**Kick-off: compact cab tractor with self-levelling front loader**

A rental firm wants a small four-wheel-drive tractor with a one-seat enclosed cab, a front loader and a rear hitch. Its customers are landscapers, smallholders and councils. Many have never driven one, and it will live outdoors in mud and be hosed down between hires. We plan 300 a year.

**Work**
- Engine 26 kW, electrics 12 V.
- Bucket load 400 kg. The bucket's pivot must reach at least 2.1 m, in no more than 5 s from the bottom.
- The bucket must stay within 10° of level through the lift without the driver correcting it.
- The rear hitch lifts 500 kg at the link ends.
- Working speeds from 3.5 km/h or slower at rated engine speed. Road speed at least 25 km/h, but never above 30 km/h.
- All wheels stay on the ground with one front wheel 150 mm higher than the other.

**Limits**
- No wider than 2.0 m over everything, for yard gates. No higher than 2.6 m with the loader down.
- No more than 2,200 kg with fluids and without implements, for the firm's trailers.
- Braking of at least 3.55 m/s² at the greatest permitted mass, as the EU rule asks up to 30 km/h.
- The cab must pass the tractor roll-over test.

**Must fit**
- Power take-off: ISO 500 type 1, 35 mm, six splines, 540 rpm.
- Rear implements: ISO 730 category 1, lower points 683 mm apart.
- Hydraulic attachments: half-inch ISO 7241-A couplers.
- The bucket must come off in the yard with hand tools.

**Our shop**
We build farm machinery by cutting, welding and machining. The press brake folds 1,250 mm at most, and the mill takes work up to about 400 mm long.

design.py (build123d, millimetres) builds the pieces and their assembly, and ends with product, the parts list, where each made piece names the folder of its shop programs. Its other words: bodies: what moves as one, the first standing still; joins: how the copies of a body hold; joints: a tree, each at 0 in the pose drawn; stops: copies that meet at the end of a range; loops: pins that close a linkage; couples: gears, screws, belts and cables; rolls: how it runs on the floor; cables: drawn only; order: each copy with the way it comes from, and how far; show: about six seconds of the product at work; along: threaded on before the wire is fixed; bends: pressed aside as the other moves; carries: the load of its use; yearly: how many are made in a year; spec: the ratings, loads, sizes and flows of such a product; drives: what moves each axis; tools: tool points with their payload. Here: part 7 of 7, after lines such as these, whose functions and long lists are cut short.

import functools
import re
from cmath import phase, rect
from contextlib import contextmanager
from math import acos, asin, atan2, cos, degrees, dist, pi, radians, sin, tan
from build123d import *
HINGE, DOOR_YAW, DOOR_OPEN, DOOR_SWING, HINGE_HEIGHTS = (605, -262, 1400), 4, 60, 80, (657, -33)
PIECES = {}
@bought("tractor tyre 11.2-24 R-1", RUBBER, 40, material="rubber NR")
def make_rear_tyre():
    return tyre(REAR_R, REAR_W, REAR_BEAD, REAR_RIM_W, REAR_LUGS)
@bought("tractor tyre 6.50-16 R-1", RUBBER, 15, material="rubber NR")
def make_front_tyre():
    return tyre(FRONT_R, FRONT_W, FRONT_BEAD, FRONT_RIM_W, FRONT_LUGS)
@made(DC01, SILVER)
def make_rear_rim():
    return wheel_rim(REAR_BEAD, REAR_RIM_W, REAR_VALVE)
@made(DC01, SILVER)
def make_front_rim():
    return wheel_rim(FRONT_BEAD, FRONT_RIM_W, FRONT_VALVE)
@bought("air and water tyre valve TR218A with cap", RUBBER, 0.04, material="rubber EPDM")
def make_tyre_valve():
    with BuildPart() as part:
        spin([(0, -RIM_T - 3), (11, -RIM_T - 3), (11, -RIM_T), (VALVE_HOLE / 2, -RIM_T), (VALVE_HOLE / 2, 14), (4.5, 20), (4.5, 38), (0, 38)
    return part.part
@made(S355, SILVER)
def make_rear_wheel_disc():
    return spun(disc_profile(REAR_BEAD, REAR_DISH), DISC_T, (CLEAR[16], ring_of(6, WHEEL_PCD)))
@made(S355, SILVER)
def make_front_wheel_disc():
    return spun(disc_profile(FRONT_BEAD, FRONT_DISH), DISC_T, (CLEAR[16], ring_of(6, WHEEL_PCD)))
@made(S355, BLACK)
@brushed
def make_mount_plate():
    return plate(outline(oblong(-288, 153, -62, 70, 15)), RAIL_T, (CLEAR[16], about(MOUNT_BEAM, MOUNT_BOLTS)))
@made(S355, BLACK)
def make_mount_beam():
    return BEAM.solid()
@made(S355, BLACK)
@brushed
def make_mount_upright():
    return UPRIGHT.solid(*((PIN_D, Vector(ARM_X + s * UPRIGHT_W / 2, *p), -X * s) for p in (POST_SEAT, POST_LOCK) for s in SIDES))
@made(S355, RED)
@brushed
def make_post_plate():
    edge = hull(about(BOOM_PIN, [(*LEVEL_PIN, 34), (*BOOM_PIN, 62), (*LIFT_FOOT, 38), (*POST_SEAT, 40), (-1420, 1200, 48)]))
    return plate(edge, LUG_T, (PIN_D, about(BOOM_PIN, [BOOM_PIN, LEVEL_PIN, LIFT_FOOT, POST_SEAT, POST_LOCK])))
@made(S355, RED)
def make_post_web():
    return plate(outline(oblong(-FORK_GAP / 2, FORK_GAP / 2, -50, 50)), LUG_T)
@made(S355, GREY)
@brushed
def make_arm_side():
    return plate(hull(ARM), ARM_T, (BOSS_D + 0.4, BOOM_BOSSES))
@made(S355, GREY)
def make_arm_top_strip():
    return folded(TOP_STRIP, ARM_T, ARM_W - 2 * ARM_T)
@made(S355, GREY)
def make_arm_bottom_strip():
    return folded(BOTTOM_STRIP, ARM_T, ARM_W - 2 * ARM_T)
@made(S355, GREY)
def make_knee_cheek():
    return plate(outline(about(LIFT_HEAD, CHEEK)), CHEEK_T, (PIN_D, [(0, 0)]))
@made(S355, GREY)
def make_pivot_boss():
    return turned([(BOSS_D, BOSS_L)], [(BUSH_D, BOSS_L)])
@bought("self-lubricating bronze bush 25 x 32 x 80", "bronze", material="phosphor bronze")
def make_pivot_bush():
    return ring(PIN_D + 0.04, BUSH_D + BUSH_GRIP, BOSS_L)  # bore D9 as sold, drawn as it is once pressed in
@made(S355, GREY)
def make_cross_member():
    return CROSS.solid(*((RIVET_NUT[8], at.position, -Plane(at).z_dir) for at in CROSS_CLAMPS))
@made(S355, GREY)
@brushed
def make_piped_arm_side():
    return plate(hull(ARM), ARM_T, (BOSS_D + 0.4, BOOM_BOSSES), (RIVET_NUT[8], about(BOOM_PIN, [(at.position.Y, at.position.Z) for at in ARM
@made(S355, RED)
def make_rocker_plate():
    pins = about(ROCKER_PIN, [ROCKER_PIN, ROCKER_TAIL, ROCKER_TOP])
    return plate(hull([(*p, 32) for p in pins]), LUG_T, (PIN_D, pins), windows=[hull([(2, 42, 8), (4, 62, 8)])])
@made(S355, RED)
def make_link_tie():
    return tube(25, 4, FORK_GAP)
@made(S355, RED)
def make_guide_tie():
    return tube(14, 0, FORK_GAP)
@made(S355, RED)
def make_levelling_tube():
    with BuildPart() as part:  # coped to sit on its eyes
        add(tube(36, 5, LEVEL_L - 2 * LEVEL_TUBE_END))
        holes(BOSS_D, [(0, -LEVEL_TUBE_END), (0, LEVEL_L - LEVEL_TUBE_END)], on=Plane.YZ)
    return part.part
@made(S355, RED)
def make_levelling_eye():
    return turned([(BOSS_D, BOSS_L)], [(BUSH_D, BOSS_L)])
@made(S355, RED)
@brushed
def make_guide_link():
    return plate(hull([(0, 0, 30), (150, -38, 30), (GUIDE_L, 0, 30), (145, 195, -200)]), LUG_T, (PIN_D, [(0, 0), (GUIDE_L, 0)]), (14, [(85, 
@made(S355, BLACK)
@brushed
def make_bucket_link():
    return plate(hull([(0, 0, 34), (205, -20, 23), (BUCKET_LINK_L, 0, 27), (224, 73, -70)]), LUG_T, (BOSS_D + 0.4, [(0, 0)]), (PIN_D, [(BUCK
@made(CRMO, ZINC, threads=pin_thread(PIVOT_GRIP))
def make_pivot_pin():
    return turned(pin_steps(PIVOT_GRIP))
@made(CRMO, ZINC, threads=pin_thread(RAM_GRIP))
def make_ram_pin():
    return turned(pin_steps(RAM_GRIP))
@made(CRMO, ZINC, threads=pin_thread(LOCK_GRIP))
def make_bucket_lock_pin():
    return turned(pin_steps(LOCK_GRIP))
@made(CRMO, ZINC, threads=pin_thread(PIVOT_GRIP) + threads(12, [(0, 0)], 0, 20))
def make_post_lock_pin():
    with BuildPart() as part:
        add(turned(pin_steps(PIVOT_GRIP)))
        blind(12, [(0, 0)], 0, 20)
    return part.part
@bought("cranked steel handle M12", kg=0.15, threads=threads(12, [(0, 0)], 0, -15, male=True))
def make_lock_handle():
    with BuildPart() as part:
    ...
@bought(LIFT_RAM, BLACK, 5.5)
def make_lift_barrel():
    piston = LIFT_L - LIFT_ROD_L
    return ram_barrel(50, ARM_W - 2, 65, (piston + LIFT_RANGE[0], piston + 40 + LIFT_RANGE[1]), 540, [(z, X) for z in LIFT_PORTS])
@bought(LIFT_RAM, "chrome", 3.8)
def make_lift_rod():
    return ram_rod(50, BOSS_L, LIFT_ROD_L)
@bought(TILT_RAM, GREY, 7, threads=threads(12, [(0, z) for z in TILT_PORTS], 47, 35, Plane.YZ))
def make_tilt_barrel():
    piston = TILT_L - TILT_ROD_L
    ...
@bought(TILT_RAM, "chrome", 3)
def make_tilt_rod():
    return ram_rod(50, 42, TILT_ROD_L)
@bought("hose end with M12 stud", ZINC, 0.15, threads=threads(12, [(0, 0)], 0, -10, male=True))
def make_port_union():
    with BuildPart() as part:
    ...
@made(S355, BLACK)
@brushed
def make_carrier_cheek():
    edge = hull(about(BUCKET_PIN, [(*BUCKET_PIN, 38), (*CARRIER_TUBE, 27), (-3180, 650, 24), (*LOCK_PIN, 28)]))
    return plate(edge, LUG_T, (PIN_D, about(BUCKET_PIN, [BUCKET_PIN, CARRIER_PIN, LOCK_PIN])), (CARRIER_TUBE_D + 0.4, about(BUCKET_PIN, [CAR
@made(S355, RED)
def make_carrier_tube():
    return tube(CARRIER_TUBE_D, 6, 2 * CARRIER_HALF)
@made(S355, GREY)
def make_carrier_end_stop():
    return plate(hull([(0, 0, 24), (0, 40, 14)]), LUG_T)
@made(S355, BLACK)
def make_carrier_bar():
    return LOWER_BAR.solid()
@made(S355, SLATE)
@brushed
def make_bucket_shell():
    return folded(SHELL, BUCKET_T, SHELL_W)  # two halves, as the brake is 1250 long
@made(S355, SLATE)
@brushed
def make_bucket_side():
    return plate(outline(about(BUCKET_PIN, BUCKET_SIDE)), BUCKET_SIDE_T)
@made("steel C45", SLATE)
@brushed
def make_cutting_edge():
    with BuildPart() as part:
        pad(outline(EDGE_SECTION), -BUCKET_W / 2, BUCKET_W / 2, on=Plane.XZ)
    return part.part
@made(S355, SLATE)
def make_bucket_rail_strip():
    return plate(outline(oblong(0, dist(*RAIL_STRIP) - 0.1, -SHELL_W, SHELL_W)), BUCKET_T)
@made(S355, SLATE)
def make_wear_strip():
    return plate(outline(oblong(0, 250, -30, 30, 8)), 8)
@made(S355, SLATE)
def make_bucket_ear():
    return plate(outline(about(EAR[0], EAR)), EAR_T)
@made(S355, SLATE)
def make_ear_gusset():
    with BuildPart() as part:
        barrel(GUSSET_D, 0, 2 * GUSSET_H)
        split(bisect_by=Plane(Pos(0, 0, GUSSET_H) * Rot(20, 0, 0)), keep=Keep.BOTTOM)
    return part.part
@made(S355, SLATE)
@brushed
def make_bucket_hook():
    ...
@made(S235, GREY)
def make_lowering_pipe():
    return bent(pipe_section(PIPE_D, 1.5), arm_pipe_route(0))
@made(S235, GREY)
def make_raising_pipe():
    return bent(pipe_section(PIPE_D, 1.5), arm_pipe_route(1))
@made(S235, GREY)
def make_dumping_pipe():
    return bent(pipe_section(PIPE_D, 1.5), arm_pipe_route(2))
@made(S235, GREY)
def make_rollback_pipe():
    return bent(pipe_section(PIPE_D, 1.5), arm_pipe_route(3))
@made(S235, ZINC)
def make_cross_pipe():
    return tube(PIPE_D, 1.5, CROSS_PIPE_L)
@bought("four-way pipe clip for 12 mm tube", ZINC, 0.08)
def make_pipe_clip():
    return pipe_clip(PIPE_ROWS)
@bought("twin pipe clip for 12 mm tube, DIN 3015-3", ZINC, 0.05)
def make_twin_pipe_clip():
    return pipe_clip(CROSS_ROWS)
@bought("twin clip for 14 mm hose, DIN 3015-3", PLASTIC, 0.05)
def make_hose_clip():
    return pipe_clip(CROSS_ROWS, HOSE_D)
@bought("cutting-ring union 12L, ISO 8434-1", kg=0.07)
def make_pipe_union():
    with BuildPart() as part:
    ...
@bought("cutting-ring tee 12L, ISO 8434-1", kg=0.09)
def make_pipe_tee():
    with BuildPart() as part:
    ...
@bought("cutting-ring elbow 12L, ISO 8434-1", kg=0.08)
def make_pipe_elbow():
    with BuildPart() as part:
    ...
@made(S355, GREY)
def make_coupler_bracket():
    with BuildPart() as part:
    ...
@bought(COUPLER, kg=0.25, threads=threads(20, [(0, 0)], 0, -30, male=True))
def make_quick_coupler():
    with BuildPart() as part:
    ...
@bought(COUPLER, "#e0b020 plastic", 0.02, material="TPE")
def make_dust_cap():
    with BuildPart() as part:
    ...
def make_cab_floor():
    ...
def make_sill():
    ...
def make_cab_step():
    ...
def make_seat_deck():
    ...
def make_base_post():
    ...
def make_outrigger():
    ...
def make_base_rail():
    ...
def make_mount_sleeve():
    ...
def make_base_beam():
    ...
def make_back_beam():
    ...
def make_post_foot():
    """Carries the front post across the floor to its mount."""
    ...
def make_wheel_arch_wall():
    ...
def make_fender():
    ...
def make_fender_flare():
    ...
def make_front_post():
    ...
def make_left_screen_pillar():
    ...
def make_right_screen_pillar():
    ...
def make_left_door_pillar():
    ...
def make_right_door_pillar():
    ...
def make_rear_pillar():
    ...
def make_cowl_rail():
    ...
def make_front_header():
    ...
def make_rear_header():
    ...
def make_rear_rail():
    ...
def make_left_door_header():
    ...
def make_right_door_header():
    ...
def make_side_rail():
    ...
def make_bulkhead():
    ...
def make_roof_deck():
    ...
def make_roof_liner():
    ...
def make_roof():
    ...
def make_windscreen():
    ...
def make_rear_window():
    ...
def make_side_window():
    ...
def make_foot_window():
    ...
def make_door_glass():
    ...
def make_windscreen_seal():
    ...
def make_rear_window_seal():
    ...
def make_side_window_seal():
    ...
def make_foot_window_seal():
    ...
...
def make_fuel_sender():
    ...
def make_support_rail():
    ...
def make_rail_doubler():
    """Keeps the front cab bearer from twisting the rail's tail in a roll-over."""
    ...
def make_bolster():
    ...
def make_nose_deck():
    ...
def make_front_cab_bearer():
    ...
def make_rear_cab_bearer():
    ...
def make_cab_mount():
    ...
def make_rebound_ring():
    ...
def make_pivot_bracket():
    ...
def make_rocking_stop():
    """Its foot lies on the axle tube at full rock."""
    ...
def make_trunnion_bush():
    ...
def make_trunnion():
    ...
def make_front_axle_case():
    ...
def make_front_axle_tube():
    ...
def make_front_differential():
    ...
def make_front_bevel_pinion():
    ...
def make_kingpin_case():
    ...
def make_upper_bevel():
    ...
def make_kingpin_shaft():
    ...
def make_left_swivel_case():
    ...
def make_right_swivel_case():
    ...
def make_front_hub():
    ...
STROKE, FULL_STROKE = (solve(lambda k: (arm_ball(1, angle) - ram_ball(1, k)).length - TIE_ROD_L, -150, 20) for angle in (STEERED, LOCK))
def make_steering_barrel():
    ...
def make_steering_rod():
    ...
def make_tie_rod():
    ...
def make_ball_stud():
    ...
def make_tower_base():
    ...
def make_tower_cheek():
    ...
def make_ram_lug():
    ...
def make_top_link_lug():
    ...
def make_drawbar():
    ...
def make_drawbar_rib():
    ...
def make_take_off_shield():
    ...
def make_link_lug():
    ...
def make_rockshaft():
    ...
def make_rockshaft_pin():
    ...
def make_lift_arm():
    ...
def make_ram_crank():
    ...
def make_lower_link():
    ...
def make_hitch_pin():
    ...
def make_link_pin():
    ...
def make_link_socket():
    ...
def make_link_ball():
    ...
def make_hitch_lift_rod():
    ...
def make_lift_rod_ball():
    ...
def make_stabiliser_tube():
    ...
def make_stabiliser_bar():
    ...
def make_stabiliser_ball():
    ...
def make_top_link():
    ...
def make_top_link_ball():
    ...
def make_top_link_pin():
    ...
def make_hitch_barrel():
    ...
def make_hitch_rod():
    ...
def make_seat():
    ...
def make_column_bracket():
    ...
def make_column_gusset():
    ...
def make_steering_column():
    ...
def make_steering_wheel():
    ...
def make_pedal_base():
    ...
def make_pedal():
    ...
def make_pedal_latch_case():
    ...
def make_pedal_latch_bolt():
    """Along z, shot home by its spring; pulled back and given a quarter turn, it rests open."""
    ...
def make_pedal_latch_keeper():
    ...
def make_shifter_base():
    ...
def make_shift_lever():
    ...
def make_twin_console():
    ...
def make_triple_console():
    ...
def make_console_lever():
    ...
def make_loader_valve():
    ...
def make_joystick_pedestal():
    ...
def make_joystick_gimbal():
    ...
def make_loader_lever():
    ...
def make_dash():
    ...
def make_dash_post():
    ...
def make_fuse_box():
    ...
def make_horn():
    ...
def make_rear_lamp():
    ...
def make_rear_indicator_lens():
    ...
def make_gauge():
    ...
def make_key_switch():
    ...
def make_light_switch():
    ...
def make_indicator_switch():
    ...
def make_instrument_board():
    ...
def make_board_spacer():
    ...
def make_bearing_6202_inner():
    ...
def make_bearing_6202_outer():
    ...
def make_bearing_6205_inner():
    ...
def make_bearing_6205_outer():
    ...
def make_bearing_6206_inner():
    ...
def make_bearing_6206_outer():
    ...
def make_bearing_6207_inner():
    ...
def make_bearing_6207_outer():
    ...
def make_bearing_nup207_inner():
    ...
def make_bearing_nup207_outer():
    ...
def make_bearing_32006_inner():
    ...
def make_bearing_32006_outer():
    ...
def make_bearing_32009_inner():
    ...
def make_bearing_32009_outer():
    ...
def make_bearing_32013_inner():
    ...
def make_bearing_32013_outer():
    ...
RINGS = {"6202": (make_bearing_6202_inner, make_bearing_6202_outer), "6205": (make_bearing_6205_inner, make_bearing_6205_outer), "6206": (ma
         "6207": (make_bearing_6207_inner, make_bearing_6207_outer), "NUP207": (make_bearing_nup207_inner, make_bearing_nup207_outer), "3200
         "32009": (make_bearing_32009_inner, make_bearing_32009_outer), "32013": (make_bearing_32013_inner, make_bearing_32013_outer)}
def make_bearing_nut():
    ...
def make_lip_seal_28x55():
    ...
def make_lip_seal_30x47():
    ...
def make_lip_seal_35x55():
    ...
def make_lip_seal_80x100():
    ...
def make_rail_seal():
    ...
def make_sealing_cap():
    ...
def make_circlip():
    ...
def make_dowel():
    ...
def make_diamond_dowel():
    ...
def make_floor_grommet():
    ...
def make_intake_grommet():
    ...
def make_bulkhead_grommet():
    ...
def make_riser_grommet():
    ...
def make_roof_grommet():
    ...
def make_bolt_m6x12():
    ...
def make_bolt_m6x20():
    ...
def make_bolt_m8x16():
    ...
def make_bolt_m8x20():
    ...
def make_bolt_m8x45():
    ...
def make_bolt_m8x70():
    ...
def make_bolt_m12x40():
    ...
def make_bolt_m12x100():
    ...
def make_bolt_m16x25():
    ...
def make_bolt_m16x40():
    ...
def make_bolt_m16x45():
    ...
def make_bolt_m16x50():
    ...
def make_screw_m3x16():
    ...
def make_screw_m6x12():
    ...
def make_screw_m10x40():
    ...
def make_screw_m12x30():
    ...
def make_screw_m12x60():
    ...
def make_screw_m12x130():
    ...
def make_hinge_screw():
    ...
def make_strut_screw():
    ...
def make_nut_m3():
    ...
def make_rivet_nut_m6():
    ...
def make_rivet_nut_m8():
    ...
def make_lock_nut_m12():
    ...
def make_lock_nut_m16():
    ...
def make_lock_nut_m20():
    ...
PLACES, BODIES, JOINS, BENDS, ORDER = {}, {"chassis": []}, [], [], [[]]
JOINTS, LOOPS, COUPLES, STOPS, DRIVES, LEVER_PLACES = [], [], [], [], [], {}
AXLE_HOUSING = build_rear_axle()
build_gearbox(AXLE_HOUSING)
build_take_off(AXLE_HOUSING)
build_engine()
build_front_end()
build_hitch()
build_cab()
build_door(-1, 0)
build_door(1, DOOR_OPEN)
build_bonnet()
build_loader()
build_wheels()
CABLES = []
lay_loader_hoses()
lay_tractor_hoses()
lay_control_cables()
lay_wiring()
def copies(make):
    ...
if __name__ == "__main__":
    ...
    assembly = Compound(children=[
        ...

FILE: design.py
        *copies(make_cab_floor),  # Cab floor
        *copies(make_sill),  # Sill
        *copies(make_cab_step),  # Cab step
        *copies(make_seat_deck),  # Seat deck
        *copies(make_base_post),  # Base post
        *copies(make_outrigger),  # Outrigger
        *copies(make_base_rail),  # Base rail
        *copies(make_mount_sleeve),  # Mount sleeve
        *copies(make_base_beam),  # Base beam
        *copies(make_back_beam),  # Back beam
        *copies(make_post_foot),  # Post foot
        *copies(make_wheel_arch_wall),  # Wheel arch wall
        *copies(make_fender),  # Fender
        *copies(make_fender_flare),  # Fender flare
        *copies(make_front_post),  # Front post
        *copies(make_left_screen_pillar),  # Left screen pillar
        *copies(make_right_screen_pillar),  # Right screen pillar
        *copies(make_left_door_pillar),  # Left door pillar
        *copies(make_right_door_pillar),  # Right door pillar
        *copies(make_rear_pillar),  # Rear pillar
        *copies(make_cowl_rail),  # Cowl rail
        *copies(make_front_header),  # Front header
        *copies(make_rear_header),  # Rear header
        *copies(make_rear_rail),  # Rear rail
        *copies(make_left_door_header),  # Left door header
        *copies(make_right_door_header),  # Right door header
        *copies(make_side_rail),  # Side rail
        *copies(make_bulkhead),  # Bulkhead
        *copies(make_roof_deck),  # Roof deck
        *copies(make_roof_liner),  # Roof liner
        *copies(make_roof),  # Roof
        *copies(make_windscreen),  # Windscreen
        *copies(make_rear_window),  # Rear window
        *copies(make_side_window),  # Side window
        *copies(make_foot_window),  # Foot window
        *copies(make_door_glass),  # Door glass
        *copies(make_windscreen_seal),  # Windscreen seal
        *copies(make_rear_window_seal),  # Rear window seal
        *copies(make_side_window_seal),  # Side window seal
        *copies(make_foot_window_seal),  # Foot window seal
        *copies(make_door_seal),  # Door seal
        *copies(make_door_jamb),  # Door jamb
        *copies(make_left_weatherstrip),  # Left weatherstrip
        *copies(make_right_weatherstrip),  # Right weatherstrip
        *copies(make_cowl_trim),  # Cowl trim
        *copies(make_door_frame),  # Door frame
        *copies(make_door_rail),  # Door rail
        *copies(make_latch_plate),  # Latch plate
        *copies(make_door_latch),  # Door latch
        *copies(make_door_handle),  # Door handle
        *copies(make_door_striker),  # Door striker
        *copies(make_hinge_base),  # Hinge base
        *copies(make_hinge_leaf),  # Hinge leaf
        *copies(make_strut_barrel),  # Strut barrel
        *copies(make_strut_rod),  # Strut rod
        *copies(make_door_strut_lug),  # Door strut lug
        *copies(make_pillar_strut_lug),  # Pillar strut lug
        *copies(make_left_grab_rail),  # Left grab rail
        *copies(make_right_grab_rail),  # Right grab rail
        *copies(make_mirror_arm),  # Mirror arm
        *copies(make_mirror),  # Mirror
        *copies(make_lamp_tab),  # Lamp tab
        *copies(make_position_lamp),  # Position lamp
        *copies(make_indicator_lens),  # Indicator lens
        *copies(make_work_lamp),  # Work lamp
        *copies(make_work_lamp_lens),  # Work lamp lens
        *copies(make_wiper_motor),  # Wiper motor
        *copies(make_wiper_arm),  # Wiper arm
        *copies(make_sun_visor),  # Sun visor
        *copies(make_rear_window_bar),  # Rear window bar
        *copies(make_air_cleaner),  # Air cleaner
        *copies(make_neck_band),  # Neck band
        *copies(make_stack_band),  # Stack band
        *copies(make_stack_lug),  # Stack lug
        *copies(make_toggle_clip),  # Toggle clip
        *copies(make_bonnet_top),  # Bonnet top
        *copies(make_bonnet_chin),  # Bonnet chin
        *copies(make_bonnet_skirt),  # Bonnet skirt
        *copies(make_grille),  # Grille
        *copies(make_left_headlamp),  # Left headlamp
        *copies(make_left_headlamp_indicator),  # Left headlamp indicator
        *copies(make_right_headlamp),  # Right headlamp
        *copies(make_right_headlamp_indicator),  # Right headlamp indicator
        *copies(make_bonnet_rim),  # Bonnet rim
        *copies(make_bonnet_hoop),  # Bonnet hoop
        *copies(make_bonnet_striker),  # Bonnet striker
        *copies(make_bonnet_latch),  # Bonnet latch
        *copies(make_bonnet_arm),  # Bonnet arm
        *copies(make_bonnet_hinge_lug),  # Bonnet hinge lug
        *copies(make_bonnet_strut_lug),  # Bonnet strut lug
        *copies(make_skirt_cleat),  # Skirt cleat
        *copies(make_axle_housing),  # Axle housing
        *copies(make_axle_tube),  # Axle tube
        *copies(make_gearbox_case),  # Gearbox case
        *copies(make_rear_bearing_plate),  # Rear bearing plate
        *copies(make_front_bearing_plate),  # Front bearing plate
        *copies(make_shuttle_housing),  # Shuttle housing
        *copies(make_clutch_housing),  # Clutch housing
        *copies(make_take_off_cover),  # Take off cover
        *copies(make_input_shaft),  # Input shaft
        *copies(make_countershaft),  # Countershaft
        *copies(make_output_shaft),  # Output shaft
        *copies(make_drop_shaft),  # Drop shaft
        *copies(make_drive_shaft),  # Drive shaft
        *copies(make_half_shaft),  # Half shaft
        *copies(make_final_pinion),  # Final pinion
        *copies(make_axle_shaft),  # Axle shaft
        *copies(make_take_off_pinion),  # Take off pinion
        *copies(make_take_off_shaft),  # Take off shaft
        *copies(make_take_off_cap),  # Take off cap
        *copies(make_gear_17),  # Gear 17
        *copies(make_gear_30),  # Gear 30
        *copies(make_gear_35),  # Gear 35
        *copies(make_gear_41),  # Gear 41
        *copies(make_gear_66),  # Gear 66
        *copies(make_first_gear),  # First gear
        *copies(make_second_gear),  # Second gear
        *copies(make_fourth_gear),  # Fourth gear
        *copies(make_third_gear),  # Third gear
        *copies(make_high_range_gear),  # High range gear
        *copies(make_low_range_gear),  # Low range gear
        *copies(make_final_gear),  # Final gear
        *copies(make_take_off_gear),  # Take off gear
        *copies(make_first_fork),  # First fork
        *copies(make_third_fork),  # Third fork
        *copies(make_range_fork),  # Range fork
        *copies(make_shift_rail),  # Shift rail
        *copies(make_shift_finger),  # Shift finger
        *copies(make_cable_abutment),  # Cable abutment
        *copies(make_spline_coupling),  # Spline coupling
        *copies(make_propeller_tube),  # Propeller tube
        *copies(make_take_off_quill),  # Take off quill
        *copies(make_dowel_sleeve),  # Dowel sleeve
        *copies(make_rear_hub),  # Rear hub
        *copies(make_shaft_end_plate),  # Shaft end plate
        *copies(make_differential_carrier),  # Differential carrier
        *copies(make_rear_differential),  # Rear differential
        *copies(make_rear_bevel_pinion),  # Rear bevel pinion
        *copies(make_take_off_clutch_case),  # Take off clutch case
        *copies(make_take_off_clutch_shaft),  # Take off clutch shaft
        *copies(make_front_drive_clutch_case),  # Front drive clutch case
        *copies(make_front_drive_clutch_shaft),  # Front drive clutch shaft
        *copies(make_oil_plug),  # Oil plug
        *copies(make_oil_filler),  # Oil filler
        *copies(make_cable_nipple),  # Cable nipple
        *copies(make_hose_nipple),  # Hose nipple
        *copies(make_suction_nipple),  # Suction nipple
        *copies(make_brake_housing),  # Brake housing
        *copies(make_brake_disc_pack),  # Brake disc pack
        *copies(make_reverser_case),  # Reverser case
        *copies(make_reverser_shaft),  # Reverser shaft
        *copies(make_reverser_input),  # Reverser input
        *copies(make_clutch),  # Clutch
        *copies(make_engine_block),  # Engine block
        *copies(make_crankshaft),  # Crankshaft
        *copies(make_engine_fan),  # Engine fan
        *copies(make_fan_belt),  # Fan belt
        *copies(make_alternator),  # Alternator
        *copies(make_starter_motor),  # Starter motor
        *copies(make_silencer),  # Silencer
        *copies(make_exhaust_lagging),  # Exhaust lagging
        *copies(make_cable_clip),  # Cable clip
        *copies(make_heat_shield),  # Heat shield
        *copies(make_hydraulic_pump),  # Hydraulic pump
        *copies(make_radiator),  # Radiator
        *copies(make_radiator_baffle),  # Radiator baffle
        *copies(make_battery),  # Battery
        *copies(make_terminal_fuse),  # Terminal fuse
        *copies(make_battery_strap),  # Battery strap
        *copies(make_tank_strap),  # Tank strap
        *copies(make_fuel_tank),  # Fuel tank
        *copies(make_filler_cap),  # Filler cap
        *copies(make_tank_outlet),  # Tank outlet
        *copies(make_fuel_sender),  # Fuel sender
        *copies(make_support_rail),  # Support rail
        *copies(make_rail_doubler),  # Rail doubler
        *copies(make_bolster),  # Bolster
        *copies(make_nose_deck),  # Nose deck
        *copies(make_front_cab_bearer),  # Front cab bearer
        *copies(make_rear_cab_bearer),  # Rear cab bearer
        *copies(make_cab_mount),  # Cab mount
        *copies(make_rebound_ring),  # Rebound ring
        *copies(make_pivot_bracket),  # Pivot bracket
        *copies(make_rocking_stop),  # Rocking stop
        *copies(make_trunnion_bush),  # Trunnion bush
        *copies(make_trunnion),  # Trunnion
        *copies(make_front_axle_case),  # Front axle case
        *copies(make_front_axle_tube),  # Front axle tube
        *copies(make_front_differential),  # Front differential
        *copies(make_front_bevel_pinion),  # Front bevel pinion
        *copies(make_kingpin_case),  # Kingpin case
        *copies(make_upper_bevel),  # Upper bevel
        *copies(make_kingpin_shaft),  # Kingpin shaft
        *copies(make_left_swivel_case),  # Left swivel case
        *copies(make_right_swivel_case),  # Right swivel case
        *copies(make_front_hub),  # Front hub
        *copies(make_steering_barrel),  # Steering barrel
        *copies(make_steering_rod),  # Steering rod
        *copies(make_tie_rod),  # Tie rod
        *copies(make_ball_stud),  # Ball stud
        *copies(make_tower_base),  # Tower base
        *copies(make_tower_cheek),  # Tower cheek
        *copies(make_ram_lug),  # Ram lug
        *copies(make_top_link_lug),  # Top link lug
        *copies(make_drawbar),  # Drawbar
        *copies(make_drawbar_rib),  # Drawbar rib
        *copies(make_take_off_shield),  # Take off shield
        *copies(make_link_lug),  # Link lug
        *copies(make_rockshaft),  # Rockshaft
        *copies(make_rockshaft_pin),  # Rockshaft pin
        *copies(make_lift_arm),  # Lift arm
        *copies(make_ram_crank),  # Ram crank
        *copies(make_lower_link),  # Lower link
        *copies(make_hitch_pin),  # Hitch pin
        *copies(make_link_pin),  # Link pin
        *copies(make_link_socket),  # Link socket
        *copies(make_link_ball),  # Link ball
        *copies(make_hitch_lift_rod),  # Hitch lift rod
        *copies(make_lift_rod_ball),  # Lift rod ball
        *copies(make_stabiliser_tube),  # Stabiliser tube
        *copies(make_stabiliser_bar),  # Stabiliser bar
        *copies(make_stabiliser_ball),  # Stabiliser ball
        *copies(make_top_link),  # Top link
        *copies(make_top_link_ball),  # Top link ball
        *copies(make_top_link_pin),  # Top link pin
        *copies(make_hitch_barrel),  # Hitch barrel
        *copies(make_hitch_rod),  # Hitch rod
        *copies(make_seat),  # Seat
        *copies(make_column_bracket),  # Column bracket
        *copies(make_column_gusset),  # Column gusset
        *copies(make_steering_column),  # Steering column
        *copies(make_steering_wheel),  # Steering wheel
        *copies(make_pedal_base),  # Pedal base
        *copies(make_pedal),  # Pedal
        *copies(make_pedal_latch_case),  # Pedal latch case
        *copies(make_pedal_latch_bolt),  # Pedal latch bolt
        *copies(make_pedal_latch_keeper),  # Pedal latch keeper
        *copies(make_shifter_base),  # Shifter base
        *copies(make_shift_lever),  # Shift lever
        *copies(make_twin_console),  # Twin console
        *copies(make_triple_console),  # Triple console
        *copies(make_console_lever),  # Console lever
        *copies(make_loader_valve),  # Loader valve
        *copies(make_joystick_pedestal),  # Joystick pedestal
        *copies(make_joystick_gimbal),  # Joystick gimbal
        *copies(make_loader_lever),  # Loader lever
        *copies(make_dash),  # Dash
        *copies(make_dash_post),  # Dash post
        *copies(make_fuse_box),  # Fuse box
        *copies(make_horn),  # Horn
        *copies(make_rear_lamp),  # Rear lamp
        *copies(make_rear_indicator_lens),  # Rear indicator lens
        *copies(make_gauge),  # Gauge
        *copies(make_key_switch),  # Key switch
        *copies(make_light_switch),  # Light switch
        *copies(make_indicator_switch),  # Indicator switch
        *copies(make_instrument_board),  # Instrument board
        *copies(make_board_spacer),  # Board spacer
        *copies(make_bearing_6202_inner),  # Bearing 6202 inner
        *copies(make_bearing_6202_outer),  # Bearing 6202 outer
        *copies(make_bearing_6205_inner),  # Bearing 6205 inner
        *copies(make_bearing_6205_outer),  # Bearing 6205 outer
        *copies(make_bearing_6206_inner),  # Bearing 6206 inner
        *copies(make_bearing_6206_outer),  # Bearing 6206 outer
        *copies(make_bearing_6207_inner),  # Bearing 6207 inner
        *copies(make_bearing_6207_outer),  # Bearing 6207 outer
        *copies(make_bearing_nup207_inner),  # Bearing nup207 inner
        *copies(make_bearing_nup207_outer),  # Bearing nup207 outer
        *copies(make_bearing_32006_inner),  # Bearing 32006 inner
        *copies(make_bearing_32006_outer),  # Bearing 32006 outer
        *copies(make_bearing_32009_inner),  # Bearing 32009 inner
        *copies(make_bearing_32009_outer),  # Bearing 32009 outer
        *copies(make_bearing_32013_inner),  # Bearing 32013 inner
        *copies(make_bearing_32013_outer),  # Bearing 32013 outer
        *copies(make_bearing_nut),  # Bearing nut
        *copies(make_lip_seal_28x55),  # Lip seal 28x55
        *copies(make_lip_seal_30x47),  # Lip seal 30x47
        *copies(make_lip_seal_35x55),  # Lip seal 35x55
        *copies(make_lip_seal_80x100),  # Lip seal 80x100
        *copies(make_rail_seal),  # Rail seal
        *copies(make_sealing_cap),  # Sealing cap
        *copies(make_circlip),  # Circlip
        *copies(make_dowel),  # Dowel
        *copies(make_diamond_dowel),  # Diamond dowel
        *copies(make_floor_grommet),  # Floor grommet
        *copies(make_intake_grommet),  # Intake grommet
        *copies(make_bulkhead_grommet),  # Bulkhead grommet
        *copies(make_riser_grommet),  # Riser grommet
        *copies(make_roof_grommet),  # Roof grommet
        *copies(make_bolt_m6x12),  # Bolt M6x12
        *copies(make_bolt_m6x20),  # Bolt M6x20
        *copies(make_bolt_m8x16),  # Bolt M8x16
        *copies(make_bolt_m8x20),  # Bolt M8x20
        *copies(make_bolt_m8x45),  # Bolt M8x45
        *copies(make_bolt_m8x70),  # Bolt M8x70
        *copies(make_bolt_m12x40),  # Bolt M12x40
        *copies(make_bolt_m12x100),  # Bolt M12x100
        *copies(make_bolt_m16x25),  # Bolt M16x25
        *copies(make_bolt_m16x40),  # Bolt M16x40
        *copies(make_bolt_m16x45),  # Bolt M16x45
        *copies(make_bolt_m16x50),  # Bolt M16x50
        *copies(make_screw_m3x16),  # Screw M3x16
        *copies(make_screw_m6x12),  # Screw M6x12
        *copies(make_screw_m10x40),  # Screw M10x40
        *copies(make_screw_m12x30),  # Screw M12x30
        *copies(make_screw_m12x60),  # Screw M12x60
        *copies(make_screw_m12x130),  # Screw M12x130
        *copies(make_hinge_screw),  # Hinge screw
        *copies(make_strut_screw),  # Strut screw
        *copies(make_nut_m3),  # Nut M3
        *copies(make_rivet_nut_m6),  # Rivet nut M6
        *copies(make_rivet_nut_m8),  # Rivet nut M8
        *copies(make_lock_nut_m12),  # Lock nut M12
        *copies(make_lock_nut_m16),  # Lock nut M16
        *copies(make_lock_nut_m20),  # Lock nut M20
    ])

product = {
    "name": "Compact cab tractor with self-levelling front loader",
    "yearly": 300,
    "pieces": PIECES, "bodies": BODIES, "joins": JOINS, "joints": JOINTS, "loops": LOOPS, "couples": COUPLES, "stops": STOPS, "bends": BENDS, "drives": DRIVES,
    "rolls": {"along": [0, -1, 0], "wheels": [["left rear wheel", "Rear tyre-1"], ["right rear wheel", "Rear tyre-2"], ["left front wheel", "Front tyre-1"], ["right front wheel", "Front tyre-2"]], "driven_by": "left rear wheel"},
    "tools": [{"on": "Bucket shell-1", "at": [0, -3400, 583], "payload_kg": 400}],  # driving with this load wants a counterweight of 300 kg on the hitch, which is the user's implement; the brakes are sized for both
    "carries": [{"on": ["Bucket shell-1", "Bucket shell-2"], "newtons": 3900}, {"on": ["Seat-1"], "newtons": 1000}],
    "cables": CABLES,
    "order": ORDER[0],
    "show": [{"move": {"left door": -DOOR_OPEN, "steering": -STROKE, "steering wheel": -470, "boom": -19, "left tilt rod": 36}, "seconds": 1.2},
             {"move": {"left rear wheel": 30}, "seconds": 0.7},
             {"move": {"boom": 60, "left tilt rod": -40, "hitch": 20}, "seconds": 2.9},
             {"move": {"left tilt rod": 165}, "seconds": 1.5}],
    "spec": {"grams": 1990000, "volts": 12, "watts": 26000, "use": "vehicle, outdoor"},  # the mass is an estimate for this class, with oil, coolant and fuel; watts are the engine's, not electric
}
